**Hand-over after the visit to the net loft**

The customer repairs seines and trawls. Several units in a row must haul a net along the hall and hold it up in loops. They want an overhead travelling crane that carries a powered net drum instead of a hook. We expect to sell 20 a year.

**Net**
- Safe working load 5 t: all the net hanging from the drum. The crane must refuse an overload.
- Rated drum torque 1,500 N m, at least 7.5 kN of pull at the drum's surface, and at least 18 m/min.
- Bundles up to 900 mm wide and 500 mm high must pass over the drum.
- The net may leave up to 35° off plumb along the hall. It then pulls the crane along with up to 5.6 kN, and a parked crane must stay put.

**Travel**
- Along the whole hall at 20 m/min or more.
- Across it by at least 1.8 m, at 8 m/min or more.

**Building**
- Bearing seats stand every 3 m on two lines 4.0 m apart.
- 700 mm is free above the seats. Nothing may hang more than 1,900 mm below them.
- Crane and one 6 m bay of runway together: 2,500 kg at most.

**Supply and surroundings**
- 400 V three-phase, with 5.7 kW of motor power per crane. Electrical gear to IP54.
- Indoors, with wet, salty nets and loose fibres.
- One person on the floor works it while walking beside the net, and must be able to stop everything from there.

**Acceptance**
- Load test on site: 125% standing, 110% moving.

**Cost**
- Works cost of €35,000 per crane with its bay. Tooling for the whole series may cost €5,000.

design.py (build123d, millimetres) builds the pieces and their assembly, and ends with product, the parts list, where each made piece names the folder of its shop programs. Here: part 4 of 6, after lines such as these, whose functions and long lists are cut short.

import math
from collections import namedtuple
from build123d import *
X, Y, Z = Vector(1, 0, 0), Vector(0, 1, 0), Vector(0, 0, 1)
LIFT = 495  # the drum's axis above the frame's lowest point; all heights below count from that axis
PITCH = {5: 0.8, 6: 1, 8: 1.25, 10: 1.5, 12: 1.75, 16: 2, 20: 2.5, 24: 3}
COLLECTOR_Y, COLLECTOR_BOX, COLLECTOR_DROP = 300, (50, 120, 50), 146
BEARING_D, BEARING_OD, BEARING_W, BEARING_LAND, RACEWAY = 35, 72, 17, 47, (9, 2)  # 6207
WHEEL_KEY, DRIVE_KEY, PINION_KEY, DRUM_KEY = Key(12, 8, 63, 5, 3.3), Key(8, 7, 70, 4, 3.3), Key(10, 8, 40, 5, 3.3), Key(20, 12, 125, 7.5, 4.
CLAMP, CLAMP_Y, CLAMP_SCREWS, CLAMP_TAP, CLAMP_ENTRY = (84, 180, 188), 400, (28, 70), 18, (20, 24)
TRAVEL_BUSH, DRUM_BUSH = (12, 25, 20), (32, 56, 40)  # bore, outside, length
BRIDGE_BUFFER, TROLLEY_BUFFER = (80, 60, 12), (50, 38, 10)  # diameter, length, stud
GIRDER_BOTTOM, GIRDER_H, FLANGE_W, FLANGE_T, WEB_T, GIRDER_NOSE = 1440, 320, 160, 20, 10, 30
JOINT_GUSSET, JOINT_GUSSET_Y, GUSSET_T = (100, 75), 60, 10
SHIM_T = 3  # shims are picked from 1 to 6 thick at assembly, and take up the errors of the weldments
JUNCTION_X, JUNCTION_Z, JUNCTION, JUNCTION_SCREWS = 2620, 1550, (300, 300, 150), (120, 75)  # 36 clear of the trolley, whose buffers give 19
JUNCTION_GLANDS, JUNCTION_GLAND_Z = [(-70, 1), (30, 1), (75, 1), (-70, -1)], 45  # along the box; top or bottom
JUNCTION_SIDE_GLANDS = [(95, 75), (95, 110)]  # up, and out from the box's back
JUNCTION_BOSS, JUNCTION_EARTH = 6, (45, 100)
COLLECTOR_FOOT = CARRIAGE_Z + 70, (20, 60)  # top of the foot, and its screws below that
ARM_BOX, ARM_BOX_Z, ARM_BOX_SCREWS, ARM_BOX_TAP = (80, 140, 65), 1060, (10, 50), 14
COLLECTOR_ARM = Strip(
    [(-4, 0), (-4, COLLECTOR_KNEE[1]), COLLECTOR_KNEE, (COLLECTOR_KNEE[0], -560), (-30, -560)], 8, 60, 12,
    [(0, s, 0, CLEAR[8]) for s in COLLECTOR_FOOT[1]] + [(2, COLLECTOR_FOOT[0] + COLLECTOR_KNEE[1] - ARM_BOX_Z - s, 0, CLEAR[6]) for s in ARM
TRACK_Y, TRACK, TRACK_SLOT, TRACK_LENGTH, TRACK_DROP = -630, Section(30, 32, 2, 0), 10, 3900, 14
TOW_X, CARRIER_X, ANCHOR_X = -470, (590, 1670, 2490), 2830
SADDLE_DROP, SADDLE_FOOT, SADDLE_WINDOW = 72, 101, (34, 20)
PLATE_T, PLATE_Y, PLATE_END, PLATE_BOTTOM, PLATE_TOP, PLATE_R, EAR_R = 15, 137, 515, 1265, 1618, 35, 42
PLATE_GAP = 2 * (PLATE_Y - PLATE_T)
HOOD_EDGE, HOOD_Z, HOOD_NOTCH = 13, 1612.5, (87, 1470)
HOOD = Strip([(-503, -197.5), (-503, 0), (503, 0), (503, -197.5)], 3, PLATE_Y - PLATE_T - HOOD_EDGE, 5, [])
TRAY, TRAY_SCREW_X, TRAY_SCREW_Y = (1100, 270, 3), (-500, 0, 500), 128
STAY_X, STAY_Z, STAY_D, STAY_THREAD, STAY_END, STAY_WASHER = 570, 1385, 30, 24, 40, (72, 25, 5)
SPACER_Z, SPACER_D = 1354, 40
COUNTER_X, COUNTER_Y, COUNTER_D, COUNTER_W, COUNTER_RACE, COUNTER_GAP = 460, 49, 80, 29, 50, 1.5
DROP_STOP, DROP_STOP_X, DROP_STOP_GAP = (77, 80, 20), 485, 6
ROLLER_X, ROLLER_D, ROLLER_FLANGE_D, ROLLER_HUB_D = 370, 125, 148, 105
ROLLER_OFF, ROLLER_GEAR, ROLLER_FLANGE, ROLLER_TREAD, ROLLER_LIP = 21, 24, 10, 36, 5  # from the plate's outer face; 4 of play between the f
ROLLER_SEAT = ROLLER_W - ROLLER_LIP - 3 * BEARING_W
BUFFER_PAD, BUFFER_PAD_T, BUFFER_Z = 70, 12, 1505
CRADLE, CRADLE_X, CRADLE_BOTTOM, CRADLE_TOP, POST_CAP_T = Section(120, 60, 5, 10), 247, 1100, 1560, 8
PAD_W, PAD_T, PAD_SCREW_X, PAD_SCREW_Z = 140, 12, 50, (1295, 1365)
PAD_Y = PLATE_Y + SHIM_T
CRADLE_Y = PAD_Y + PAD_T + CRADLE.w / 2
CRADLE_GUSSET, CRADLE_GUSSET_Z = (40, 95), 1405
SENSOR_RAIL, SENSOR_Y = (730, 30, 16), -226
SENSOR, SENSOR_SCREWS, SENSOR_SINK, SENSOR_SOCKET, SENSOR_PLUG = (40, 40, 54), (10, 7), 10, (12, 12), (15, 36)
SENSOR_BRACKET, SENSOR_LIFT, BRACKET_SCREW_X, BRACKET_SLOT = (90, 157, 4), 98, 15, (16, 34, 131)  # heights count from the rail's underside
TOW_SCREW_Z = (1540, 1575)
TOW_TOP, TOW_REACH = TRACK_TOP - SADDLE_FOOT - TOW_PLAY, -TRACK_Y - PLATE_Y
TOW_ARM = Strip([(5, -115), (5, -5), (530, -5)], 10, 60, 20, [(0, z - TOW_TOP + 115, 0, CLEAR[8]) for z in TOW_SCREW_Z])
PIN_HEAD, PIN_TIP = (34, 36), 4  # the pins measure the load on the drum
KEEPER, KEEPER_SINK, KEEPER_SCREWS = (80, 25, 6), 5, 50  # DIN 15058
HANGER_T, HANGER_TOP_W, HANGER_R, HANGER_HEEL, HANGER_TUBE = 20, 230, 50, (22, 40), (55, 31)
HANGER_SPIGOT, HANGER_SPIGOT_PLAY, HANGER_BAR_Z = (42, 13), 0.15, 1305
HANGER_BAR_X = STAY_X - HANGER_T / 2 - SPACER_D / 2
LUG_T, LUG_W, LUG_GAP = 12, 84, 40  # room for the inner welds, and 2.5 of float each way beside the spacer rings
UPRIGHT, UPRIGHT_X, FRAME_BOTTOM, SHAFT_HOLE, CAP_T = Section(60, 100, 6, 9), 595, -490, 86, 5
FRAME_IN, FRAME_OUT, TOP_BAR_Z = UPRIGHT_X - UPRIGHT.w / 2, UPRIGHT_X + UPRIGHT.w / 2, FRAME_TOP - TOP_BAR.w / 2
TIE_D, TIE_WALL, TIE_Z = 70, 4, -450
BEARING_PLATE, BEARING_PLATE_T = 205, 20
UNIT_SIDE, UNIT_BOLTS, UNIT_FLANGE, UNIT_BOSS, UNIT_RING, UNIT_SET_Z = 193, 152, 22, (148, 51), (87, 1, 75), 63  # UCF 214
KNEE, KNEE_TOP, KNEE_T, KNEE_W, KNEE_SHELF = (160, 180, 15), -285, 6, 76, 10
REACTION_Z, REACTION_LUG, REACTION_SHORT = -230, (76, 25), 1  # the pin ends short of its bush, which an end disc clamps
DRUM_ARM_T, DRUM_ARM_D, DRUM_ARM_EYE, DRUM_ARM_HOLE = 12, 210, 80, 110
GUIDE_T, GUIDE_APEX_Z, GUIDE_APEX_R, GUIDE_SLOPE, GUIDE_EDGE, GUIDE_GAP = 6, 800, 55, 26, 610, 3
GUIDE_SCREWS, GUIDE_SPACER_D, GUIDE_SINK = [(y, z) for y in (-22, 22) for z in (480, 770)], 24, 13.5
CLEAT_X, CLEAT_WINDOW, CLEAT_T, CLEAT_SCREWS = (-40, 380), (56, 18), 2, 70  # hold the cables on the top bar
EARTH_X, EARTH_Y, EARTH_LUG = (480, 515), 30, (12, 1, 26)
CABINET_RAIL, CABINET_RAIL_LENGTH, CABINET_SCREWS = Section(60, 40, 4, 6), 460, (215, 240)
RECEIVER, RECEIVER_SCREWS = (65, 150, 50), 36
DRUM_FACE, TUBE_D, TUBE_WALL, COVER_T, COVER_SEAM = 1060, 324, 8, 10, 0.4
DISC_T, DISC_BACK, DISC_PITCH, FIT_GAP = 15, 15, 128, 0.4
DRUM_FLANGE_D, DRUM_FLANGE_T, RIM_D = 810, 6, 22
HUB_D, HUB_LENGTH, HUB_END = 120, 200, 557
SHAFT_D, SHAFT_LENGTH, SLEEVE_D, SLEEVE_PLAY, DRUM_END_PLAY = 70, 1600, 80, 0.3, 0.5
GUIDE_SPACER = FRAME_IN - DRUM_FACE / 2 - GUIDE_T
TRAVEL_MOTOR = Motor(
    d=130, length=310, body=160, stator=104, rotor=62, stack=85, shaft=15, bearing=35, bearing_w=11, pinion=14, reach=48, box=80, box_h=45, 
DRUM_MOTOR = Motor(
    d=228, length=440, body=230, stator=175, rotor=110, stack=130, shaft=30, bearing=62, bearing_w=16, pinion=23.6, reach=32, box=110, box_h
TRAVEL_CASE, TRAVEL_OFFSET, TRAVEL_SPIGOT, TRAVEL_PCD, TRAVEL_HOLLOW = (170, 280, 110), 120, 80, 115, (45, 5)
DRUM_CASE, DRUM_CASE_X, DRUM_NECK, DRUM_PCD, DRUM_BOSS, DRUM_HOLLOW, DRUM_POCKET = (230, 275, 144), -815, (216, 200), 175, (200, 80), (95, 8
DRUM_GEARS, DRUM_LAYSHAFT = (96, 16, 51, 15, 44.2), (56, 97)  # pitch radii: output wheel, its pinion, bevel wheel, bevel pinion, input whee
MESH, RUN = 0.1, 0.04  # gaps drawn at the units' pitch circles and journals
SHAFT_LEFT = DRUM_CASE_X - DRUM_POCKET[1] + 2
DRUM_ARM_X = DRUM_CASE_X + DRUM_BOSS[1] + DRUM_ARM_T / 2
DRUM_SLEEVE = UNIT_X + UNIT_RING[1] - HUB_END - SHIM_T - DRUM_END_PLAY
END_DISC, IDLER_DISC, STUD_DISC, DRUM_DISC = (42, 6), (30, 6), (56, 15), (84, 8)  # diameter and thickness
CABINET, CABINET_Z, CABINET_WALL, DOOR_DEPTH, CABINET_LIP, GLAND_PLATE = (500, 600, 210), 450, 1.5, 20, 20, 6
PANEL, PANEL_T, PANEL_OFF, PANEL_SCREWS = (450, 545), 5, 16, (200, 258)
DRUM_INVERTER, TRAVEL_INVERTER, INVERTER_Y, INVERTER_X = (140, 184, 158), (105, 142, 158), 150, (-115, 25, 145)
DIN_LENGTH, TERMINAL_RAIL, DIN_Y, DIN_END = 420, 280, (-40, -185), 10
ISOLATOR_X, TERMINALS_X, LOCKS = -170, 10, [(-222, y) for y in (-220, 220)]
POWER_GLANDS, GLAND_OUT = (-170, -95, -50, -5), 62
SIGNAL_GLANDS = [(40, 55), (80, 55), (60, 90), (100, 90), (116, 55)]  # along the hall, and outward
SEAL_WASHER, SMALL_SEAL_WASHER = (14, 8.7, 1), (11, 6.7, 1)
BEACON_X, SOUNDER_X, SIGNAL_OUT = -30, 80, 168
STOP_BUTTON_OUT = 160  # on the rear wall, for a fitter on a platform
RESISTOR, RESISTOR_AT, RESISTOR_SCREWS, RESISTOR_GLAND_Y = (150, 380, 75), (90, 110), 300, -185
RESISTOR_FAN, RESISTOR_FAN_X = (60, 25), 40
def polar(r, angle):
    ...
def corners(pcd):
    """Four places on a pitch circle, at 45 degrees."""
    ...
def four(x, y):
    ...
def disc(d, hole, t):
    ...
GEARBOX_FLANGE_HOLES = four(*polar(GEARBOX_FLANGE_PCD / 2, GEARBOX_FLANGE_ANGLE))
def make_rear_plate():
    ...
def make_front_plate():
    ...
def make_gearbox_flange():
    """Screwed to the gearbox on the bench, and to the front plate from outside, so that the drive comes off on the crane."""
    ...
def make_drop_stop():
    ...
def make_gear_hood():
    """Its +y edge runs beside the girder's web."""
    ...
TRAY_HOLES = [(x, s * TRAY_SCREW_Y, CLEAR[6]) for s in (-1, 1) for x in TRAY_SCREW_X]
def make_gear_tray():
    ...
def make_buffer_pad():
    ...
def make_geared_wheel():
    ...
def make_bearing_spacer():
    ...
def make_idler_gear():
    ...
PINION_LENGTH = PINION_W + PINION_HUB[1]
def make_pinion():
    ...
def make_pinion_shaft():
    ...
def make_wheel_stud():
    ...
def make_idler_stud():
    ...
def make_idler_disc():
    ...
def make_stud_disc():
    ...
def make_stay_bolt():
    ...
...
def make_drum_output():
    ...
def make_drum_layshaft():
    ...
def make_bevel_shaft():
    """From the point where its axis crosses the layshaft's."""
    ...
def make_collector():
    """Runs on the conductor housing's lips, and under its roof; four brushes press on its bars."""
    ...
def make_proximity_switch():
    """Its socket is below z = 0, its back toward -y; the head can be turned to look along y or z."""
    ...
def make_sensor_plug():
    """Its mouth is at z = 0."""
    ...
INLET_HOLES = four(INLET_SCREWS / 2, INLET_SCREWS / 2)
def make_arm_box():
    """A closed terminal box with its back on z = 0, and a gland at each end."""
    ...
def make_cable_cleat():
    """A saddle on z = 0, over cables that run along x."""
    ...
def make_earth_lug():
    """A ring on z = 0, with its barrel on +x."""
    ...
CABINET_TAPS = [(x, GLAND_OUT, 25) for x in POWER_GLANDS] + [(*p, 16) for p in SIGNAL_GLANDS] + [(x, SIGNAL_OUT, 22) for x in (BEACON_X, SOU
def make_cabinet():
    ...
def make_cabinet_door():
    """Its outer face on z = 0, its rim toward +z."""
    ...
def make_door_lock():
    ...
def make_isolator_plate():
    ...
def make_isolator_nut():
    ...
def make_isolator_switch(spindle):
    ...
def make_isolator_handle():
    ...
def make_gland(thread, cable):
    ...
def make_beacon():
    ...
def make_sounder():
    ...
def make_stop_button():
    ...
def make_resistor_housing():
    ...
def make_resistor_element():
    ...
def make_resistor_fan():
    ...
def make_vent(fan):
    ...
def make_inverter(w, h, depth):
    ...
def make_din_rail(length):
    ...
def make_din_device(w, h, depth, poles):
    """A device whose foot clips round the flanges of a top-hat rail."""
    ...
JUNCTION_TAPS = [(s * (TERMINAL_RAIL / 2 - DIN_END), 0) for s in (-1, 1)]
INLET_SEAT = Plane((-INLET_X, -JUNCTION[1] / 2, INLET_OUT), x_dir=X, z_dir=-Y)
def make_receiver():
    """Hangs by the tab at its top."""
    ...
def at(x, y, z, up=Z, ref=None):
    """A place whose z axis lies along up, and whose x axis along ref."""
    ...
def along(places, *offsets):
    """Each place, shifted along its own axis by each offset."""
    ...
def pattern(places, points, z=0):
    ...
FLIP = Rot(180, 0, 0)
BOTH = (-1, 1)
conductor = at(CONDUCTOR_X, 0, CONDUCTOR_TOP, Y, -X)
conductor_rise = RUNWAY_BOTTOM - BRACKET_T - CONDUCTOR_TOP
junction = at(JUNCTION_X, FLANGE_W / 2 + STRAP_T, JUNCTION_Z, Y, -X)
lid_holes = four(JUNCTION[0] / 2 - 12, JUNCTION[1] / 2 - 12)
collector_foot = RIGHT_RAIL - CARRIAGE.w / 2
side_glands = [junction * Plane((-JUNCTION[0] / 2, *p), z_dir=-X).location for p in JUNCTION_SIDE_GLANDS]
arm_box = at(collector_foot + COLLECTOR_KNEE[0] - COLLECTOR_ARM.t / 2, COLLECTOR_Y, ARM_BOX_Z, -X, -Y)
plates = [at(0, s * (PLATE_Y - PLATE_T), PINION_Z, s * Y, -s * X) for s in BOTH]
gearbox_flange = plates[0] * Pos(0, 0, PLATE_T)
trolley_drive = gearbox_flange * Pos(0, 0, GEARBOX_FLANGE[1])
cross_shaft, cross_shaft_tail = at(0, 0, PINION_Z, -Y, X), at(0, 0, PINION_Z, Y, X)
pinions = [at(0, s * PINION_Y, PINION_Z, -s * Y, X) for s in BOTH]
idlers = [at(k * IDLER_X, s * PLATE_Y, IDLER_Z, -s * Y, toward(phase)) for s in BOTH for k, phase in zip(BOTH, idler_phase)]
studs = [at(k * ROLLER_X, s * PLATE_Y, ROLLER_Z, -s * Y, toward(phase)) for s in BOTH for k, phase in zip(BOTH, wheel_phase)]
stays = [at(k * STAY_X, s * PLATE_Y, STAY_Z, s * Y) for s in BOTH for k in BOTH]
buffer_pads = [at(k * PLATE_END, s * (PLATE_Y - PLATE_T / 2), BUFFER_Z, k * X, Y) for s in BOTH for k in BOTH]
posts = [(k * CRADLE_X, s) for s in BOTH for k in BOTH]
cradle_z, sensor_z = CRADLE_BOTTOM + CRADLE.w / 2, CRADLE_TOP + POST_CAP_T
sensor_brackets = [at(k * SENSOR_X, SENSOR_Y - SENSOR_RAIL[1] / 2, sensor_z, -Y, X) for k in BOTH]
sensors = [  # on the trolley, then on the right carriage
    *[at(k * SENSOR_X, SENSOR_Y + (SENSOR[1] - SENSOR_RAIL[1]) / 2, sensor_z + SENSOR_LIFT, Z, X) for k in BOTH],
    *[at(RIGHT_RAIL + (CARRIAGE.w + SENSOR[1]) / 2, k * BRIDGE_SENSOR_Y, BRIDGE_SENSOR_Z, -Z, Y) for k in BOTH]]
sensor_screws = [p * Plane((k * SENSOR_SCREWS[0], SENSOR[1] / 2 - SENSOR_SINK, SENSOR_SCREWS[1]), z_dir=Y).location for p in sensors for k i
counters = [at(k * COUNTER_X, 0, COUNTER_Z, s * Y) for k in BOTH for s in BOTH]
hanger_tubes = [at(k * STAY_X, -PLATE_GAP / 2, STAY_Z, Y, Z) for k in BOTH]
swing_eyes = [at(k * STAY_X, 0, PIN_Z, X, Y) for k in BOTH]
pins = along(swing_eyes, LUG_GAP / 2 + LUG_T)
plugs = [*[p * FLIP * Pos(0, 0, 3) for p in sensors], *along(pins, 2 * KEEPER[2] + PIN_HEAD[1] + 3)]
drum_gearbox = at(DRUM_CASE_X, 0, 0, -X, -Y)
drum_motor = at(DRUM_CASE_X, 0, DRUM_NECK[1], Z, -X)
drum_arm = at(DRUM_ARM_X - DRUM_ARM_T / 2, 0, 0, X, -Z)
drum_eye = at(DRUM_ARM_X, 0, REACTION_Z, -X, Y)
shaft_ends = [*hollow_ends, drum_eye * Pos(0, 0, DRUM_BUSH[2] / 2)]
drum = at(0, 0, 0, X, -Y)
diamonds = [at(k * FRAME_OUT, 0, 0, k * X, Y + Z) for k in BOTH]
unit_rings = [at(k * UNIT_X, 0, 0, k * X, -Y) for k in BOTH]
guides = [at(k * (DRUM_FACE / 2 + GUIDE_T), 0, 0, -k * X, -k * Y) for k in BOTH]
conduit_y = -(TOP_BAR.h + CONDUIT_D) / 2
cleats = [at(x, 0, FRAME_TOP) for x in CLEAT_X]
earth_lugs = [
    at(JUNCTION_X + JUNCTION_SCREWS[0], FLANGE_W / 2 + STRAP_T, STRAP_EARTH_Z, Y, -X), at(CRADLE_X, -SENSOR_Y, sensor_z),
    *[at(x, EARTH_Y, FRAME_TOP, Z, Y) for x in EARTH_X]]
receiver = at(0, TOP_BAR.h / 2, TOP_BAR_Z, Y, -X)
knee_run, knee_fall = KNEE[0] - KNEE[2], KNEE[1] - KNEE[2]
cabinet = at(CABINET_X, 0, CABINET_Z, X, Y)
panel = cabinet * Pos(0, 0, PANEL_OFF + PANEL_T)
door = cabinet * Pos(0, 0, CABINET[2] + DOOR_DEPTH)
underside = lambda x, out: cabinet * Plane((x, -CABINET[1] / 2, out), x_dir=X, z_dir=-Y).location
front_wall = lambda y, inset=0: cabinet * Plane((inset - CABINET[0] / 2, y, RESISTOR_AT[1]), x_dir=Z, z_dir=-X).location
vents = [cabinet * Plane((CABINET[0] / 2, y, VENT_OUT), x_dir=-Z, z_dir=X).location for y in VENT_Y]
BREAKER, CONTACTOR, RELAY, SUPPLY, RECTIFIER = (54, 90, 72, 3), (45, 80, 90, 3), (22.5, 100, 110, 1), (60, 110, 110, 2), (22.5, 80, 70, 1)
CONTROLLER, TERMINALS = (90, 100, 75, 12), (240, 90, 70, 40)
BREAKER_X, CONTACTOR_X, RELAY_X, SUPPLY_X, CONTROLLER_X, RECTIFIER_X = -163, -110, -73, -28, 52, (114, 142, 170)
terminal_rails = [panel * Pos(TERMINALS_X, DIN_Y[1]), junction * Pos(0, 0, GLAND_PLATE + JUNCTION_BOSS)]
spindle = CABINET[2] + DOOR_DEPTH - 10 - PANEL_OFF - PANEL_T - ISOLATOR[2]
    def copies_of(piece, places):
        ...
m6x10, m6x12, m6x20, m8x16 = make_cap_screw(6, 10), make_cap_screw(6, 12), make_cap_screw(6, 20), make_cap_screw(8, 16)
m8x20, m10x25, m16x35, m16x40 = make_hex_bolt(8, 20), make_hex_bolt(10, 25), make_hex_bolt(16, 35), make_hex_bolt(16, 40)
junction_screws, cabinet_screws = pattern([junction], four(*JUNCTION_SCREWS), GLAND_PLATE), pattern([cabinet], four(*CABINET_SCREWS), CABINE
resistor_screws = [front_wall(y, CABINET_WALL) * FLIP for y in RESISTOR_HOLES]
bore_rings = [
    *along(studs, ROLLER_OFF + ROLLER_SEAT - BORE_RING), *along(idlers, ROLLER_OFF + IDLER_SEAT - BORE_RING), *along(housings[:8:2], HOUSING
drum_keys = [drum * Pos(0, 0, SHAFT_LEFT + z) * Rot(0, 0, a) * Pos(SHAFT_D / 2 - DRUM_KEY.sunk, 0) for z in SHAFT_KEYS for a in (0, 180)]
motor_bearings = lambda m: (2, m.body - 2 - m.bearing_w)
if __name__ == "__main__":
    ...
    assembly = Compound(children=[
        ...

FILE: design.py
        *copies_of(m8x16, [at(collector_foot - COLLECTOR_ARM.t, COLLECTOR_Y, COLLECTOR_FOOT[0] - s, -X) for s in COLLECTOR_FOOT[1]]),  # Collector arm screw, thread lock
        conductor * Pos(0, 0, COLLECTOR_Y) * make_collector(),  # Collector-1
        arm_box * make_arm_box(),  # Collector terminal box-1
        *copies_of(m6x20, [p * FLIP for p in pattern([arm_box], [(0, y) for y in ARM_BOX_SCREWS], -COLLECTOR_ARM.t)]),  # Collector screw, thread lock

        plates[0] * make_front_plate(),  # Front plate-1
        plates[1] * make_rear_plate(),  # Rear plate-1
        *copies_of(make_buffer_pad(), buffer_pads),  # Buffer pad
        *copies_of(make_buffer(*TROLLEY_BUFFER), along(buffer_pads, BUFFER_PAD_T)),  # Trolley buffer
        *copies_of(make_drop_stop(), [at(k * DROP_STOP_X + s * DROP_STOP[2] / 2, s * PLATE_GAP / 2, GIRDER_BOTTOM + FLANGE_T + DROP_STOP_GAP, -s * X, -s * Y) for s in BOTH for k in BOTH]),  # Drop stop
        *copies_of(make_gear_hood(), [at(0, s * (HOOD_EDGE + HOOD.width / 2), HOOD_Z, Z, -s * X) for s in BOTH]),  # Gear hood
        at(0, 0, PLATE_BOTTOM - TRAY[2], Z, X) * make_gear_tray(),  # Gear tray-1
        *copies_of(m6x12, [at(x, y, PLATE_BOTTOM - TRAY[2], -Z) for x, y, _ in TRAY_HOLES]),  # Tray screw, thread lock
        gearbox_flange * make_gearbox_flange(),  # Gearbox flange-1
        *copies_of(make_sunk_screw(8, 25), [p * FLIP for p in pattern([gearbox_flange], corners(TRAVEL_PCD))]),  # Gearbox screw, thread lock
        *copies_of(make_cap_screw(10, 25), pattern([trolley_drive], GEARBOX_FLANGE_HOLES)),  # Flange screw, thread lock
        cross_shaft * make_pinion_shaft(),  # Pinion shaft-1
        *copies_of(make_pinion(), pinions),  # Pinion
        *copies_of(make_key(PINION_KEY), pattern(pinions, [(BEARING_D / 2 - PINION_KEY.sunk, 0)], PINION_LENGTH / 2)),  # Pinion key
        *copies_of(make_wheel_stud(), studs),  # Wheel stud
        *copies_of(make_stud_disc(), along(studs, -STUD_DISC[1])),  # Stud disc
        *copies_of(make_hex_bolt(16, 45), [p * FLIP for p in along(studs, -STUD_DISC[1])]),  # Stud screw, thread lock
        *copies_of(make_geared_wheel(), along(studs, ROLLER_OFF)),  # Geared wheel
        *copies_of(make_bearing_spacer(), along(studs, ROLLER_OFF + ROLLER_SEAT + BEARING_W)),  # Bearing spacer
        *copies_of(make_idler_stud(), idlers),  # Idler stud
        *copies_of(make_idler_disc(), along(idlers, -IDLER_DISC[1])),  # Idler disc
        *copies_of(m10x25, [p * FLIP for p in along(idlers, -IDLER_DISC[1])]),  # Idler screw, thread lock
        *copies_of(make_idler_gear(), along(idlers, ROLLER_OFF)),  # Idler gear
        *copies_of(make_snap_ring(), bore_rings),  # Bore ring
        *copies_of(make_stay_bolt(), along(stays[2:], -PLATE_Y)),  # Stay bolt
        *copies_of(disc(*STAY_WASHER), stays),  # Stay washer
        *copies_of(make_lock_nut(STAY_THREAD), along(stays, STAY_WASHER[2])),  # Stay nut
        *copies_of(make_spacer_bar(), [at(k * ROLLER_X, -PLATE_GAP / 2, SPACER_Z, Y) for k in BOTH]),  # Spacer bar
        *copies_of(m16x35, [at(k * ROLLER_X, s * PLATE_Y, SPACER_Z, s * Y) for s in BOTH for k in BOTH]),  # Spacer screw, thread lock
        *copies_of(make_counter_axle(), counters[1::2]),  # Counter axle
        *copies_of(make_counter_race(), along(counters, COUNTER_Y)),  # Counter roller race
        *copies_of(make_counter_roller(), along(counters, COUNTER_Y)),  # Counter roller
        *copies_of(make_sunk_screw(16, 35), along(counters, PLATE_Y)),  # Counter screw, thread lock
        *copies_of(make_hanger_tube(), hanger_tubes),  # Hanger tube
        *copies_of(make_hanger_plate(), along(swing_eyes, -HANGER_T / 2)),  # Hanger plate
        *copies_of(make_hanger_bar(), [at(k * HANGER_BAR_X, -PLATE_GAP / 2, HANGER_BAR_Z, Y) for k in BOTH]),  # Hanger bar
        *copies_of(m16x35, [at(k * HANGER_BAR_X, s * PLATE_Y, HANGER_BAR_Z, s * Y) for s in BOTH for k in BOTH]),  # Hanger screw, thread lock
        *copies_of(make_hanger_bush(), swing_eyes),  # Hanger bush
        *copies_of(make_hanger_ball(), swing_eyes),  # Hanger ball

        *copies_of(make_cradle_beam(), [at(k * CRADLE_X, -CRADLE_Y, cradle_z, Y, -Z) for k in BOTH]),  # Cradle beam
        *copies_of(make_cradle_post(), [at(x, s * CRADLE_Y, cradle_z, Z, s * Y) for x, s in posts]),  # Cradle post
        *copies_of(make_cradle_tie(), [at(CRADLE.h / 2 - CRADLE_X, s * (CRADLE_Y + (CRADLE.w - CRADLE.h) / 2 - CRADLE.r), cradle_z, X, Z) for s in BOTH]),  # Cradle tie
        *copies_of(make_cradle_pad(), [at(x, s * PAD_Y, PLATE_BOTTOM + PAD_H / 2, s * Y, -s * X) for x, s in posts]),  # Cradle pad
        *copies_of(make_cradle_shim(), [at(x, s * PLATE_Y, PLATE_BOTTOM + PAD_H / 2, s * Y, -s * X) for x, s in posts]),  # Cradle shim
        *copies_of(make_cradle_gusset(), [at(x + k * CRADLE.h / 2, s * (PAD_Y + PAD_T), CRADLE_GUSSET_Z - k * s * GUSSET_T / 2, k * s * Z, k * X) for x, s in posts for k in BOTH]),  # Cradle gusset
        *copies_of(make_post_cap(), [at(x, s * CRADLE_Y, CRADLE_TOP, Z, s * Y) for x, s in posts]),  # Post cap
        *copies_of(make_hex_bolt(12, 30), [at(x + k * PAD_SCREW_X, s * (PAD_Y + PAD_T), z, s * Y) for x, s in posts for k in BOTH for z in PAD_SCREW_Z]),  # Cradle screw, thread lock
        at(-SENSOR_RAIL[0] / 2, SENSOR_Y, sensor_z + SENSOR_RAIL[2] / 2, X, Y) * make_sensor_rail(),  # Sensor rail-1
        *copies_of(make_cap_screw(6, 25), [at(k * CRADLE_X, SENSOR_Y, sensor_z + SENSOR_RAIL[2]) for k in BOTH]),  # Sensor screw, thread lock
        *copies_of(make_sensor_bracket(), sensor_brackets),  # Sensor bracket
        *copies_of(m6x20, pattern(sensor_brackets, BRACKET_FOOT_HOLES, SENSOR_BRACKET[2])),  # Bracket screw, thread lock
        *copies_of(make_proximity_switch(), sensors),  # Limit switch
        *copies_of(make_cap_screw(5, 45), sensor_screws),  # Switch bolt
        *copies_of(make_lock_nut(5), pattern(sensor_brackets, BRACKET_SWITCH_HOLES, SENSOR_BRACKET[2])),  # Switch nut
        *copies_of(make_sensor_plug(), plugs),  # Sensor plug
        at(TOW_X, -PLATE_Y, TOW_TOP, Z, -Y) * make_tow_arm(),  # Tow arm-1
        *copies_of(m8x20, [at(TOW_X, -PLATE_Y - TOW_ARM.t, z, -Y) for z in TOW_SCREW_Z]),  # Tow screw, thread lock

        at(FRAME_OUT, 0, TOP_BAR_Z, -X, Z) * make_top_bar(),  # Top bar-1
        *copies_of(make_top_bar_cap(), [at(k * FRAME_OUT, 0, TOP_BAR_Z, k * X, Z) for k in BOTH]),  # Top bar cap
        *copies_of(make_upright(), [at(k * UPRIGHT_X, 0, FRAME_BOTTOM, Z, -k * X) for k in BOTH]),  # Upright
        *copies_of(make_upright_cap(), [at(k * UPRIGHT_X, 0, FRAME_BOTTOM, -Z, X) for k in BOTH]),  # Upright cap
        at(-FRAME_IN, 0, TIE_Z, X) * make_bottom_tie(),  # Bottom tie-1
        *copies_of(make_frame_lug(), along(swing_eyes, -LUG_GAP / 2 - LUG_T, LUG_GAP / 2)),  # Frame lug
        *copies_of(make_swing_pin(), pins),  # Swing pin
        *copies_of(make_pin_keeper(), pattern(pins, [(0, -KEEPER_DROP)])),  # Pin keeper
        *copies_of(make_hex_bolt(10, 16), pattern(pins, KEEPER_HOLES, KEEPER[2])),  # Keeper screw, thread lock
        *copies_of(make_bearing_plate(), diamonds),  # Bearing plate
        *copies_of(make_knee_cheek(), [at(-FRAME_OUT, y, KNEE_TOP, -Y, -X) for y in (KNEE_T - KNEE_W / 2, KNEE_W / 2)]),  # Knee cheek
        at(-FRAME_OUT - (KNEE[0] + KNEE_T) / 2, 0, KNEE_TOP, Z, X) * make_knee_shelf(),  # Knee shelf-1
        at(-FRAME_OUT - (KNEE[0] + KNEE[2]) / 2, 0, KNEE_TOP - (KNEE[1] + KNEE[2]) / 2, (-knee_fall, 0, -knee_run), (knee_run, 0, -knee_fall)) * make_knee_sole(),  # Knee sole-1
        at(DRUM_ARM_X + DRUM_BUSH[2] / 2, 0, REACTION_Z, X, Y) * make_reaction_lug(),  # Reaction lug-1
        at(DRUM_ARM_X - DRUM_BUSH[2] / 2 + REACTION_SHORT, 0, REACTION_Z, X, Y) * make_reaction_pin(),  # Reaction pin-1
        *copies_of(make_cabinet_rail(), [at(FRAME_OUT + CABINET_RAIL.w / 2, -CABINET_RAIL_LENGTH / 2, CABINET_Z + k * CABINET_SCREWS[1], Y, X) for k in BOTH]),  # Cabinet rail
        *copies_of(make_net_guide(), guides),  # Net guide
        *copies_of(make_guide_edge(), along(guides, GUIDE_T / 2)),  # Guide edge
        *copies_of(make_guide_spacer(), pattern(guides, GUIDE_SCREWS, -GUIDE_SPACER)),  # Guide spacer
        *copies_of(make_sunk_screw(6, 45), pattern(guides, GUIDE_SCREWS, GUIDE_T)),  # Guide screw, thread lock
        at(0, conduit_y, 0, -Y, X) * make_motor_conduit(),  # Motor conduit-1
        *copies_of(make_cable_cleat(), cleats),  # Cable cleat
        *copies_of(m6x10, pattern(cleats, [(0, k * CLEAT_SCREWS / 2) for k in BOTH], CLEAT_T)),  # Cleat screw, thread lock
        *copies_of(make_earth_lug(), earth_lugs),  # Earth lug
        *copies_of(m6x10, along(earth_lugs, EARTH_LUG[1])),  # Earth screw
        receiver * make_receiver(),  # Radio receiver-1
        *copies_of(m6x12, pattern([receiver], [(k * RECEIVER_SCREWS / 2, 0) for k in BOTH], 4)),  # Receiver screw, thread lock

        drum * Pos(0, 0, -DRUM_FACE / 2) * make_drum_tube(),  # Drum tube-1
        at(-DRUM_FACE / 2, 0, 0, X, Y + Z) * make_drum_cover(),  # Drum cover-1
        *copies_of(make_drum_disc(), along([drum], *[k * ((DRUM_FACE - DISC_T) / 2 - DISC_BACK - inward) - DISC_T / 2 for k in BOTH for inward in (0, DISC_PITCH)])),  # Drum disc
        *copies_of(make_drum_hub(), along([drum], -HUB_END, HUB_END - HUB_LENGTH)),  # Drum hub
        *copies_of(make_drum_flange(), along([drum], -DRUM_FACE / 2 - DRUM_FLANGE_T, DRUM_FACE / 2)),  # Drum flange
        *copies_of(make_flange_rim(), along([drum], *[k * (DRUM_FACE + DRUM_FLANGE_T) / 2 for k in BOTH])),  # Flange rim
        drum * Pos(0, 0, SHAFT_LEFT) * make_drum_shaft(),  # Drum shaft-1
        *copies_of(make_key(DRUM_KEY), drum_keys),  # Drum key
        *copies_of(make_drum_sleeve(), along([drum], -HUB_END - DRUM_SLEEVE, HUB_END)),  # Drum sleeve
        *copies_of(make_drum_shim(), along([drum], -HUB_END - DRUM_SLEEVE - SHIM_T, HUB_END + DRUM_SLEEVE)),  # Drum shim
        unit_rings[0] * Pos(0, 0, UNIT_RING[2]) * make_drive_sleeve(),  # Drive sleeve-1
        *copies_of(make_unit_housing(), along(diamonds, BEARING_PLATE_T)),  # Flange bearing housing
        *copies_of(make_unit_ring(), unit_rings),  # Flange bearing inner ring
        *copies_of(make_set_screw(10, 10), [p * Plane((*polar(SHAFT_D / 2 + 10, a), UNIT_SET_Z), z_dir=(*polar(1, a), 0)).location for p in unit_rings for a in (120, 240)]),  # Bearing set screw, thread lock
        *copies_of(disc(30, 17, 3), pattern(diamonds, UNIT_HOLES, BEARING_PLATE_T + UNIT_FLANGE)),  # Bearing washer
        *copies_of(m16x40, pattern(diamonds, UNIT_HOLES, BEARING_PLATE_T + UNIT_FLANGE + 3)),  # Bearing bolt, thread lock

        drum_gearbox * make_drum_case(),  # Drum gearbox-1
        drum_gearbox * make_drum_output(),  # Drum gearbox output-1
        drum_gearbox * Pos(*DRUM_LAYSHAFT) * make_drum_layshaft(),  # Drum layshaft-1
        drum_gearbox * Plane((*DRUM_LAYSHAFT, 0), z_dir=Y).location * make_bevel_shaft(),  # Bevel pinion shaft-1
        *copies_of(rolling_ring(DRUM_HOLLOW[0] + RUN, *DRUM_BEARING[:2]), along([drum_gearbox], DRUM_BEARING[2], -DRUM_BEARING[2] - DRUM_BEARING[1])),  # Drum gearbox bearing
        *copies_of(make_shaft_seal(DRUM_HOLLOW[0], DRUM_BEARING[0], DRUM_SEAL), along([drum_gearbox, drum_gearbox * FLIP], sum(DRUM_BEARING[1:]))),  # Drum gearbox seal
        drum_motor * make_motor_housing(DRUM_MOTOR),  # Drum motor housing-1
        drum_motor * make_terminal_lid(DRUM_MOTOR),  # Drum terminal lid-1
        drum_motor * make_stator(DRUM_MOTOR),  # Drum stator-1
        drum_motor * make_rotor(DRUM_MOTOR),  # Drum rotor-1
        *copies_of(rolling_ring(DRUM_MOTOR.shaft + RUN, DRUM_MOTOR.bearing, DRUM_MOTOR.bearing_w), along([drum_motor], *motor_bearings(DRUM_MOTOR))),  # Drum motor bearing
        drum_motor * make_brake(DRUM_MOTOR),  # Drum brake-1
        drum_motor * make_encoder(DRUM_MOTOR),  # Drum encoder-1
        drum_motor * make_fan_cowl(DRUM_MOTOR),  # Drum fan cowl-1
        drum_gearbox * Pos(0, 0, DRUM_POCKET[1]) * make_drum_end_disc(),  # Drum end disc-1
        drum_gearbox * Pos(0, 0, DRUM_POCKET[1] + DRUM_DISC[1]) * make_hex_bolt(20, 40),  # Drum end screw, thread lock-1
        drum_gearbox * Pos(0, 0, DRUM_BOSS[1]) * make_cup(DRUM_COLLAR[0], 10, 2),  # Drum shaft cover-1
        drum_arm * make_drum_torque_arm(),  # Drum torque arm-1
        *copies_of(make_hex_bolt(12, 30), pattern([drum_arm], corners(DRUM_PCD), DRUM_ARM_T)),  # Drum arm screw, thread lock
        drum_eye * make_rubber_bush(*DRUM_BUSH),  # Drum arm bush-1
        shaft_ends[3] * Pos(0, 0, END_DISC[1]) * m10x25,  # Drum arm bolt, thread lock-1

        cabinet * make_cabinet(),  # Cabinet-1
        *copies_of(make_cap_screw(8, 20), along(cabinet_screws, SEAL_WASHER[2])),  # Cabinet screw
        *copies_of(make_lock_nut(8), [p * FLIP for p in along(cabinet_screws, -CABINET_WALL - CABINET_RAIL.wall)]),  # Cabinet nut
        door * FLIP * make_cabinet_door(),  # Cabinet door-1
        *copies_of(make_door_lock(), pattern([door], LOCKS)),  # Door lock
        door * Pos(ISOLATOR_X, DIN_Y[1]) * make_isolator_plate(),  # Isolator plate-1
        door * Pos(ISOLATOR_X, DIN_Y[1], -8) * make_isolator_nut(),  # Isolator nut-1
        door * Pos(ISOLATOR_X, DIN_Y[1], 8) * make_isolator_handle(),  # Isolator handle-1
        cabinet * Pos(0, 0, PANEL_OFF) * make_mounting_plate(),  # Mounting plate-1
        *copies_of(m8x16, pattern([panel], four(*PANEL_SCREWS))),  # Panel screw, thread lock
        panel * Pos(INVERTER_X[0], INVERTER_Y) * make_inverter(*DRUM_INVERTER),  # Drum inverter-1
        *copies_of(make_inverter(*TRAVEL_INVERTER), pattern([panel], [(x, INVERTER_Y) for x in INVERTER_X[1:]])),  # Travel inverter
        panel * Pos(0, DIN_Y[0]) * make_din_rail(DIN_LENGTH),  # DIN rail-1
        *copies_of(make_din_rail(TERMINAL_RAIL), terminal_rails),  # Terminal rail
        *copies_of(make_cap_screw(5, 8), pattern(terminal_rails[1:], JUNCTION_TAPS, 1)),  # Terminal rail screw
        *copies_of(make_cap_screw(5, 8), pattern([panel], INVERTER_SCREWS + ISOLATOR_HOLES, 3) + pattern([panel], DIN_RAIL_SCREWS, 1)),  # Device screw
        panel * Pos(BREAKER_X, DIN_Y[0]) * make_din_device(*BREAKER),  # Circuit breaker-1
        panel * Pos(CONTACTOR_X, DIN_Y[0]) * make_din_device(*CONTACTOR),  # Main contactor-1
        panel * Pos(RELAY_X, DIN_Y[0]) * make_din_device(*RELAY),  # Safety relay-1
        panel * Pos(SUPPLY_X, DIN_Y[0]) * make_din_device(*SUPPLY),  # Power supply-1
        panel * Pos(CONTROLLER_X, DIN_Y[0]) * make_din_device(*CONTROLLER),  # Crane controller-1
        *copies_of(make_din_device(*RECTIFIER), pattern([panel], [(x, DIN_Y[0]) for x in RECTIFIER_X])),  # Brake rectifier
        panel * Pos(ISOLATOR_X, DIN_Y[1]) * make_isolator_switch(spindle),  # Isolator switch-1
        *copies_of(make_din_device(*TERMINALS), terminal_rails),  # Terminal block
        *copies_of(make_gland(25, TRAVEL_MOTOR.cable), [*[underside(x, GLAND_OUT) for x in POWER_GLANDS[:3]], *[junction * Plane((-x, s * JUNCTION[1] / 2, JUNCTION_GLAND_Z), z_dir=s * Y).location for x, s in JUNCTION_GLANDS]]),  # Power gland
        underside(POWER_GLANDS[3], GLAND_OUT) * make_gland(25, DRUM_MOTOR.cable),  # Drum cable gland-1
        *copies_of(make_gland(16, 6), [*[underside(*p) for p in SIGNAL_GLANDS], front_wall(RESISTOR_GLAND_Y), *side_glands]),  # Signal gland
        underside(BEACON_X, SIGNAL_OUT) * make_beacon(),  # Beacon-1
        underside(SOUNDER_X, SIGNAL_OUT) * make_sounder(),  # Sounder-1
        cabinet * Plane((CABINET[0] / 2, 0, STOP_BUTTON_OUT), z_dir=X).location * make_stop_button(),  # Stop button-1
        front_wall(RESISTOR_AT[0]) * make_resistor_housing(),  # Resistor housing-1
        front_wall(RESISTOR_AT[0]) * Pos(0, 0, 18) * make_resistor_element(),  # Braking resistor-1
        *copies_of(make_resistor_fan(), [front_wall(RESISTOR_AT[0]) * Plane((k * RESISTOR_FAN_X, 2 - RESISTOR[1] / 2, RESISTOR[2] / 2), x_dir=X, z_dir=Y).location for k in BOTH]),  # Resistor fan
        *copies_of(disc(*SMALL_SEAL_WASHER), resistor_screws),  # Small sealing washer
        *copies_of(m6x12, along(resistor_screws, SMALL_SEAL_WASHER[2])),  # Resistor screw
        vents[0] * make_vent(40),  # Filter fan-1
        vents[1] * make_vent(0),  # Outlet filter-1
    ])

    # The product

    def n(name, *numbers):
        return [f"{name}-{k}" for k in numbers]

    def run(name, first, last):
        return n(name, *range(first, last + 1))

    def each(names, k):
        return [f"{name}-{k}" for name in names]

    def point(x, y, z):
        return [x, y, z + LIFT]

    def made(material, finish, *names):
        return {name: {"folder": name.lower().replace(" ", "_"), "material": material, "finish": finish} for name in names}

    def bought(what, *names, **more):
        return {name: {"bought": what, **more} for name in names}

    def thread(d, start, end, male=False, pitch=None):
        return {"male": male, "d": d, "pitch": pitch or PITCH[d], "from": list(start), "to": list(end)}

    def unit(what, parts):
        return {
            name: {"bought": what, "grams": grams, "material": material, "finish": finish, **({"threads": more[0]} if more else {})}
            for name, (grams, material, finish, *more) in parts.items()}

    BLUE, NAVY, GREY, LIGHT = "#1c68b4 paint", "#1b3a78 paint", "#8b8d8e paint", "#d8d6d0 paint"
    S355, S235, C45, CRMO = "structural steel S355", "mild steel S235", "steel C45", "alloy steel 42CrMo4"
    TRAVEL_UNIT = "parallel-shaft gearbox 29:1 with 0.55 kW 400 V four-pole motor, thermal contact, 5 N m brake and encoder, IP54"
    DRUM_UNIT = "helical-bevel gearbox 77:1 with 4 kW 400 V four-pole motor, thermal contact, 110 N m brake and encoder, IP54"

    pieces = {
        **made(S355, "steel", "Rail"),
        **made(S235, GREY, "Runway stop", "Runway stop rib", "Runway flag", "Conductor bracket"),
        **made(
            S355, BLUE, "Bottom flange", "Girder web", "Top flange", "Girder end plate", "Trolley stop", "Carriage beam", "Carriage cap", "Joint plate",
            "Nose plate", "Boxing plate", "Joint gusset", "Torque post", "Bearing housing", "Travel torque arm"),
        **made(
            S355, BLUE, "Tow arm", "Front plate", "Rear plate", "Buffer pad", "Hanger tube", "Hanger plate", "Cradle beam", "Cradle post", "Cradle tie",
            "Cradle pad", "Cradle gusset", "Post cap", "Spacer bar", "Hanger bar", "Drop stop", "Gearbox flange"),
        **made(
            S355, BLUE, "Top bar", "Top bar cap", "Upright", "Upright cap", "Bottom tie", "Frame lug", "Bearing plate", "Knee cheek", "Knee shelf", "Knee sole",
            "Reaction lug", "Reaction pin", "Drum torque arm"),
        **made(S355, BLUE, "Drum tube", "Drum disc", "Drum hub", "Drum flange"),
        **made(
            S235, BLUE, "Flange rim", "Net guide", "Guide edge", "Guide spacer", "Motor conduit", "Cabinet rail", "Box strap", "Limit flag", "Sensor bracket",
            "Gear hood", "Gear tray"),
        **made(
            S235, "zinc steel", "Mounting plate", "Festoon arm", "Bridge conduit", "Collector arm", "Sensor rail", "End disc", "Idler disc",
            "Drum end disc", "Drum sleeve", "Drive sleeve", "Joint shim", "Cradle shim", "Drum shim", "Spacer ring", "Bearing spacer"),
        **made(S355, "zinc steel", "Stud disc"),
        **made(CRMO, "blackened steel", "Travel wheel", "Geared wheel", "Idler gear", "Pinion", "Wheel stud", "Idler stud", "Counter axle"),
        **made(CRMO, "zinc steel", "Stay bolt"),
        **made(CRMO, "steel", "Drum shaft"),
        **made(C45, "steel", "Idle axle", "Drive axle", "Pinion shaft"),
        **made("rubber NR", "black rubber", "Drum cover"),
        # Hexagon bolts are class 10.9, and are tightened on masked faces
        **bought("ISO4017 M8x35", "Tow pin screw, thread lock"),
        **bought(
            "ISO4017 M8x20", "Conductor screw, thread lock", "Housing screw, thread lock", "Travel arm screw, thread lock", "Flag screw, thread lock",
            "Tow screw, thread lock"),
        **bought("ISO4017 M10x16", "Keeper screw, thread lock"),
        **bought("ISO4017 M10x25", "Travel end screw, thread lock", "Idler screw, thread lock", "Clamp screw, thread lock", "Drum arm bolt, thread lock"),
        **bought("ISO4017 M12x30", "Cradle screw, thread lock", "Drum arm screw, thread lock"),
        **bought("ISO4017 M12x40", "Travel arm bolt, thread lock"),
        **bought("ISO4017 M16x35", "Spacer screw, thread lock", "Hanger screw, thread lock"),
        **bought("ISO4017 M16x40", "Joint bolt, thread lock", "Bearing bolt, thread lock"),
        **bought("ISO4017 M16x45", "Stud screw, thread lock"),
        **bought("ISO4017 M20x40", "Drum end screw, thread lock"),
        **bought("ISO4762 M5x8", "Terminal rail screw", "Device screw"),
        **bought("ISO4762 M5x12", "Inlet screw"),
        **bought("ISO4762 M5x45", "Switch bolt"),
        **bought("ISO4762 M6x10", "Cleat screw, thread lock", "Earth screw"),
        **bought("ISO4762 M6x12", "Clip screw, thread lock", "Lid screw", "Receiver screw, thread lock", "Resistor screw", "Tray screw, thread lock"),
        **bought("ISO4762 M6x20", "Collector screw, thread lock", "Bracket screw, thread lock", "Clip bolt"),
        **bought("ISO4762 M6x25", "Sensor screw, thread lock"),
        **bought(
            "ISO4762 M8x16", "Festoon screw, thread lock", "Junction box screw, thread lock", "Collector arm screw, thread lock", "Panel screw, thread lock"),
        **bought("ISO4762 M8x20", "Cabinet screw"),
        **bought("ISO4762 M10x25", "Flange screw, thread lock"),
        **bought("ISO10642 M6x45", "Guide screw, thread lock"),
        **bought("ISO10642 M8x25", "Gearbox screw, thread lock"),
        **bought(
            "countersunk socket screw M16 x 35, class 10.9", "Counter screw, thread lock", material="steel", finish="blackened steel",
            threads=[thread(16, (0, 0, -10), (0, 0, -35), True)]),
        **bought("ISO4026 M10x10", "Bearing set screw, thread lock"),
        **bought("ISO7040 M5", "Switch nut"),
        **bought("ISO7040 M6", "Clip nut"),
        **bought("ISO7040 M8", "Cabinet nut"),
        **bought("ISO7040 M24", "Stay nut"),
        **bought("ISO7089 M16", "Joint washer", "Bearing washer"),
        **bought("large washer ISO 7093, 25 x 72 x 5", "Stay washer", material="steel", finish="zinc steel"),
        **bought("bonded sealing washer 8.7 x 14 x 1", "Sealing washer", material="steel", finish="zinc steel"),
        **bought("bonded sealing washer 6.7 x 11 x 1", "Small sealing washer", material="steel", finish="zinc steel"),
        **bought("spacer sleeve 14 x 8.4 x 25", "Tow pin", material="steel", finish="zinc steel"),
        **bought("ring cable lug for M6, 6 mm2", "Earth lug", material="copper", finish="tin"),
        **bought("lined cable saddle 56 x 18", "Cable cleat", material="steel", finish="zinc steel"),
        **bought("parallel key DIN 6885 A 12 x 8 x 63", "Wheel key", material="steel", finish="steel"),
        **bought("parallel key DIN 6885 A 8 x 7 x 70", "Drive key", material="steel", finish="steel"),
        **bought("parallel key DIN 6885 A 10 x 8 x 40", "Pinion key", material="steel", finish="steel"),
        **bought("parallel key DIN 6885 A 20 x 12 x 125", "Drum key", material="steel", finish="steel"),
        **bought("axle holder DIN 15058 25 x 6", "Pin keeper", material="steel", finish="zinc steel"),
        **bought(
            "load measuring pin 35 mm, 60 kN, 24 V, 4 to 20 mA, with M12 socket, IP54", "Swing pin", material="stainless steel", finish="steel", grams=750,
            threads=[thread(12, (0, 0, 2 * KEEPER[2] + PIN_HEAD[1] + SENSOR_SOCKET[1]), (0, 0, 2 * KEEPER[2] + PIN_HEAD[1]), True, 1)]),
        **bought("retaining ring DIN 471 35 x 1.5", "Shaft ring", material="spring steel", finish="blackened steel", flexible=True),
        **bought("flat-wire snap ring SB 72, 2.8 x 1.7", "Bore ring", material="spring steel", finish="blackened steel", flexible=True),
        **unit("maintenance-free spherical plain bearing GE 35, 35 x 55 x 25", {"Hanger bush": (130, "steel", "steel"), "Hanger ball": (100, "steel", "chrome")}),
        **unit(
            "floating rail clamp 6 kN for a 50 rail, closed by springs and opened by a 180 V 60 W magnet, IP54",
            {
                "Rail clamp": (13000, "steel", NAVY, [thread(10, (*p, 0), (*p, -CLAMP_TAP)) for p in four(*CLAMP_SCREWS)]),
                "Clamp shoe": (780, "steel", "blackened steel")}),
        **bought("rubber-metal bush 12 x 25 x 20", "Travel arm bush", material="steel", finish="black rubber", grams=35),
        **bought("rubber-metal bush 32 x 56 x 40", "Drum arm bush", material="steel", finish="black rubber", grams=280),
        **bought(
            "rubber crane buffer 80 x 60 with M12 stud", "Bridge buffer", material="rubber", finish="black rubber", grams=450,
            threads=[thread(12, (0, 0, 0), (0, 0, -12), True)]),
        **bought(
            "rubber crane buffer 50 x 38 with M10 stud", "Trolley buffer", material="rubber", finish="black rubber", grams=130,
            threads=[thread(10, (0, 0, 0), (0, 0, -10), True)]),
        **bought("rolled steel beam HEB 160, 6 m", "Runway beam", material=S355, finish=GREY),
        **unit("ball bearing 6207-2RS, 35 x 72 x 17", {"Bearing inner ring": (100, "steel", "steel"), "Bearing outer ring": (190, "steel", "steel")}),
        **unit(
            "yoke-type track roller bearing NUTR 3580, 35 x 80 x 29",
            {"Counter roller race": (200, "steel", "steel"), "Counter roller": (620, "steel", "steel")}),
        **unit(
            "self-aligning flange bearing UCF 214",
            {
                "Flange bearing housing": (4700, "cast iron", NAVY),
                "Flange bearing inner ring": (
                    1200, "steel", "blackened steel",
                    [thread(10, (*polar(UNIT_RING[0] / 2, a), UNIT_SET_Z), (*polar(SHAFT_D / 2, a), UNIT_SET_Z)) for a in (120, 240)])}),
        **unit(
            TRAVEL_UNIT,
            {
                "Travel gearbox": (8500, "cast iron", NAVY, [thread(8, (*p, 0), (*p, 19)) for p in corners(TRAVEL_PCD)]),
                "Travel gearbox output": (3000, "steel", "steel"),
                "Travel layshaft": (1200, "steel", "steel"),
                "Travel gearbox bearing": (250, "steel", "steel"),
                "Travel motor housing": (2200, "aluminium", NAVY),
                "Travel terminal lid": (100, "aluminium", NAVY),
                "Travel stator": (4000, "steel", "copper"),
                "Travel rotor": (2300, "steel", "steel"),
                "Travel motor bearing": (45, "steel", "steel"),
                "Travel brake": (1800, "steel", "blackened steel"),
                "Travel encoder": (200, "aluminium", "aluminium"),
                "Travel fan cowl": (500, "steel", NAVY)}),
        **unit(
            DRUM_UNIT,
            {
                "Drum gearbox": (28000, "cast iron", NAVY, [thread(12, (*p, -DRUM_BOSS[1]), (*p, 21 - DRUM_BOSS[1])) for p in corners(DRUM_PCD)]),
                "Drum gearbox output": (9800, "steel", "steel"),
                "Drum layshaft": (1600, "steel", "steel"),
                "Bevel pinion shaft": (1200, "steel", "steel"),
                "Drum gearbox bearing": (1750, "steel", "steel"),
                "Drum gearbox seal": (110, "rubber NBR", "black rubber"),
                "Drum motor housing": (15000, "cast iron", NAVY),
                "Drum terminal lid": (220, "aluminium", "aluminium"),
                "Drum stator": (17500, "steel", "copper"),
                "Drum rotor": (11500, "steel", "steel"),
                "Drum motor bearing": (200, "steel", "steel"),
                "Drum brake": (10500, "steel", "blackened steel"),
                "Drum encoder": (200, "aluminium", "aluminium"),
                "Drum fan cowl": (1800, "steel", NAVY)}),
        **bought("snap-on hollow shaft cover 80", "Travel shaft cover", material="PP", finish="#1b3a78 plastic"),
        **bought("snap-on hollow shaft cover 155", "Drum shaft cover", material="PP", finish="#1b3a78 plastic"),
        **unit(
            "enclosed conductor line, 4 poles, 400 V 60 A, with feed box and end cap",
            {
                "Conductor housing": (8000, "PVC", "#c8452c plastic"),
                "Conductor bar": (1450, "copper", "copper"),
                "Feed box": (500, "PVC", "grey plastic"),
                "Conductor end cap": (100, "PVC", "grey plastic")}),
        **bought(
            "conductor line hanger clamp", "Conductor clamp", material="steel", finish="zinc steel", grams=250,
            threads=[thread(8, (0, conductor_rise, 0), (0, 0, 0))]),
        **bought(
            "current collector trolley, 4 poles, 40 A", "Collector", material="PA6", finish="black plastic", grams=900,
            threads=[thread(8, (0, -COLLECTOR_DROP, 0), (0, 15 - COLLECTOR_DROP, 0))]),
        **bought(
            "glass-fibre polyester terminal box 80 x 140 x 65, IP65, 400 V 32 A, with two glands", "Collector terminal box", material="PBT-GF30",
            finish="grey plastic", grams=450, threads=[thread(6, (0, y, 0), (0, y, ARM_BOX_TAP)) for y in ARM_BOX_SCREWS]),
        **unit(
            "panel inlet IEC 60309 with its locking connector, 400 V 32 A, IP67",
            {"Supply inlet": (200, "PA6", "#a8221e plastic"), "Supply plug": (300, "PA6", "#a8221e plastic")}),
        **bought("festoon C-track 30 x 32", "Festoon track", material="steel", finish="zinc steel"),
        **bought("C-track support clamp", "Track clamp", material="steel", finish="blackened steel", threads=[thread(8, (0, TRACK_DROP, 0), (0, 0, 0))]),
        **bought("C-track clip", "Track clip", material="PA6", finish="black plastic"),
        **bought("festoon cable trolley for round cables", "Cable carrier", material="PA6", finish="#e0b020 plastic", grams=250),
        **bought(
            "festoon towing trolley with M8 steel insert", "Tow carrier", material="PA6", finish="#e0b020 plastic", grams=300,
            threads=[thread(8, (0, -SADDLE_FOOT, 0), (0, 15 - SADDLE_FOOT, 0))]),
        **bought("festoon end clamp", "Cable anchor", material="PA6", finish="black plastic", grams=250),
        **bought("conduit saddle clip 25", "Conduit clip", material="steel", finish="zinc steel"),
        **bought("barbed conduit end bush 25", "Conduit bush", material="PA6", finish="black plastic"),
        **bought(
            "inductive proximity limit switch 24 V, 40 x 40 x 66, 20 mm range, break contact, IP54", "Limit switch", material="PBT-GF30", finish="#1c68b4 plastic",
            grams=130, threads=[thread(12, (0, 0, -SENSOR_SOCKET[1]), (0, 0, 0), True, 1)]),
        **bought(
            "keyed M12 sensor plug, 4 poles, IP54", "Sensor plug", material="TPU", finish="black plastic", grams=15,
            threads=[thread(12, (0, 0, 0), (0, 0, SENSOR_SOCKET[1] - 3), pitch=1)]),

        **unit(
            "junction box 300 x 300 x 150, IP65, with lid and earth stud",
            {
                "Junction box": (
                    4400, "aluminium", LIGHT,
                    [
                        *[thread(6, (*p, JUNCTION[2] - 4), (*p, JUNCTION[2] - 20)) for p in lid_holes],
                        *[
                            thread(25, (-x, s * JUNCTION[1] / 2, JUNCTION_GLAND_Z), (-x, s * (JUNCTION[1] / 2 - GLAND_PLATE), JUNCTION_GLAND_Z), pitch=1.5)
                            for x, s in JUNCTION_GLANDS],
                        *[thread(16, (-JUNCTION[0] / 2, *p), (GLAND_PLATE - JUNCTION[0] / 2, *p), pitch=1.5) for p in JUNCTION_SIDE_GLANDS],
                        *[thread(5, *[INLET_SEAT.from_local_coords((*p, z)) for z in (0, -GLAND_PLATE)]) for p in INLET_HOLES],
                        *[thread(5, (*p, GLAND_PLATE + JUNCTION_BOSS), (*p, GLAND_PLATE + JUNCTION_BOSS - 9)) for p in JUNCTION_TAPS]]),
                "Junction box lid": (950, "aluminium", LIGHT)}),
        **unit(
            "steel enclosure 500 x 600 x 230, IP55, with door, locks and earth studs",
            {
                "Cabinet": (
                    10900, "steel", LIGHT,
                    [
                        *[thread(8, (*p, PANEL_OFF), (*p, CABINET_WALL)) for p in four(*PANEL_SCREWS)],
                        *[thread(d, (x, -CABINET[1] / 2, z), (x, GLAND_PLATE - CABINET[1] / 2, z), pitch=1.5) for x, z, d in CABINET_TAPS],
                        *[
                            thread(d, (k * CABINET[0] / 2, *p), (k * (CABINET[0] / 2 - GLAND_PLATE), *p), pitch=1.5)
                            for d, k, p in ((16, -1, (RESISTOR_GLAND_Y, RESISTOR_AT[1])), (22, 1, (0, STOP_BUTTON_OUT)))]]),
                "Cabinet door": (5300, "steel", LIGHT),
                "Door lock": (80, "zinc", "black plastic")}),
        **unit(
            "door-coupled main isolator switch, 3 poles, 400 V 32 A, IP54 at the door",
            {
                "Isolator switch": (250, "PA6", "dark grey plastic"),
                "Isolator handle": (30, "PA6", "#c0281e plastic"),
                "Isolator plate": (40, "PA6", "#f0b000 plastic", [thread(22, (0, 0, 0), (0, 0, -10), True, 1.5)]),
                "Isolator nut": (5, "PA6", "black plastic", [thread(22, (0, 0, 0), (0, 0, 6), pitch=1.5)])}),
        **bought(
            "frequency inverter 400 V 4 kW with cooling fan, safe torque off, brake chopper and DC link terminals", "Drum inverter", material="PC-ABS V0",
            finish="dark grey plastic", grams=2500),
        **bought(
            "frequency inverter 400 V 1.5 kW with cooling fan, safe torque off and DC link terminals", "Travel inverter", material="PC-ABS V0",
            finish="dark grey plastic", grams=1400),
        **bought("top-hat rail 35 x 7.5, EN 60715, 420 long", "DIN rail", material="steel", finish="zinc steel"),
        **bought("top-hat rail 35 x 7.5, EN 60715, 280 long", "Terminal rail", material="steel", finish="zinc steel"),
        **bought("clip-on circuit breaker, 3 poles, 400 V 20 A", "Circuit breaker", material="PA6 V0", finish="white plastic", grams=350),
        **bought("clip-on contactor, 3 poles, 400 V 25 A, coil 24 V", "Main contactor", material="PA6 V0", finish="dark grey plastic", grams=520),
        **bought("clip-on safety relay 24 V", "Safety relay", material="PA6 V0", finish="#e0b020 plastic", grams=200),
        **bought("clip-on isolating power supply 400 V to 24 V 5 A, fused", "Power supply", material="aluminium", finish="aluminium", grams=650),
        **bought("clip-on brake rectifier with relay, 400 V 1.5 A", "Brake rectifier", material="PA6 V0", finish="black plastic", grams=120),
        **bought(
            "clip-on crane safety controller 24 V with 24 inputs, 2 load inputs, 8 outputs and drive bus", "Crane controller", material="PC-ABS V0",
            finish="grey plastic", grams=450),
        **bought("clip-on row of 40 three-level terminal blocks, with earth, 400 V 32 A", "Terminal block", material="PA6 V0", finish="grey plastic", grams=900),
        **bought("cable gland M25, IP54", "Power gland", material="PA6", finish="grey plastic", threads=[thread(25, (0, 0, 0), (0, 0, -8), True, 1.5)]),
        **bought("cable gland M25, wide seal, IP54", "Drum cable gland", material="PA6", finish="grey plastic", threads=[thread(25, (0, 0, 0), (0, 0, -8), True, 1.5)]),
        **bought("cable gland M16, IP54", "Signal gland", material="PA6", finish="grey plastic", threads=[thread(16, (0, 0, 0), (0, 0, -8), True, 1.5)]),
        **bought(
            "flashing beacon 24 V 3 W, IP54", "Beacon", material="PC", finish="#e8701c plastic", grams=150, threads=[thread(22, (0, 0, 0), (0, 0, -12), True, 1.5)]),
        **bought(
            "warning sounder 24 V 2 W, 100 dB, IP54", "Sounder", material="ABS V0", finish="#c0281e plastic", grams=120,
            threads=[thread(22, (0, 0, 0), (0, 0, -12), True, 1.5)]),
        **bought(
            "emergency stop button, 2 break contacts, IP54", "Stop button", material="PA6", finish="#c0281e plastic", grams=110,
            threads=[thread(22, (0, 0, 0), (0, 0, -12), True, 1.5)]),
        **unit(
            "braking resistor 72 ohm 2.5 kW in its housing, with two 24 V fans and thermal cut-out",
            {
                "Resistor housing": (
                    2200, "steel", "#c4c4c0 paint", [thread(6, (0, k * RESISTOR_SCREWS / 2, 0), (0, k * RESISTOR_SCREWS / 2, 17)) for k in BOTH]),
                "Braking resistor": (1300, "aluminium", "aluminium"),
                "Resistor fan": (110, "aluminium", "aluminium")}),
        **bought("clip-in filter fan 24 V 5 W, IP54", "Filter fan", material="ABS V0", finish="#c4c4c0 plastic", grams=700),
        **bought("clip-in outlet filter, IP54", "Outlet filter", material="ABS V0", finish="#c4c4c0 plastic", grams=300),
        **bought("radio control receiver 24 V with stop relays, IP54, and its hand transmitter", "Radio receiver", material="PA6", finish="#d89a18 plastic", grams=600),
    }

    TRAVEL_FIXED = ["Travel gearbox", "Travel motor housing", "Travel terminal lid", "Travel stator", "Travel brake", "Travel encoder", "Travel fan cowl"]
    TRAVEL_TURNING = ["Travel gearbox output", "Drive key", "End disc", "Travel end screw, thread lock"]
    DRUM_FIXED = [
        *each(["Drum gearbox", "Drum motor housing", "Drum terminal lid", "Drum stator", "Drum brake", "Drum encoder", "Drum fan cowl"], 1),
        *n("Drum gearbox bearing", 1, 2), *n("Drum gearbox seal", 1, 2), *n("Drum motor bearing", 1, 2)]
    WHEELS = ["left idle wheel", "left drive wheel", "right idle wheel", "right drive wheel"]
    ROLLERS = ["left geared wheel", "right geared wheel", "left rear wheel", "right rear wheel"]
    IDLERS, DRIVES = ["left idler", "right idler", "left rear idler", "right rear idler"], ["left", "right", "trolley"]
    SHOES = [f"{side} clamp shoe {k}" for side in DRIVES[:2] for k in (1, 2)]
    axle_names = ["Idle axle-1", "Drive axle-1", "Idle axle-2", "Drive axle-2"]
    roller_names = run("Geared wheel", 1, 4)

    def travel_fixed(k):
        return [*each(TRAVEL_FIXED, k), *n("Travel gearbox bearing", 2 * k - 1, 2 * k), *n("Travel motor bearing", 2 * k - 1, 2 * k)]

    def travel_unit(k):
        return [*travel_fixed(k), *each(["Travel gearbox output", "Travel layshaft", "Travel rotor"], k)]

    def every(*names):
        return [copy for name in names for copy in run(name, 1, COUNT.get(name, 1))]
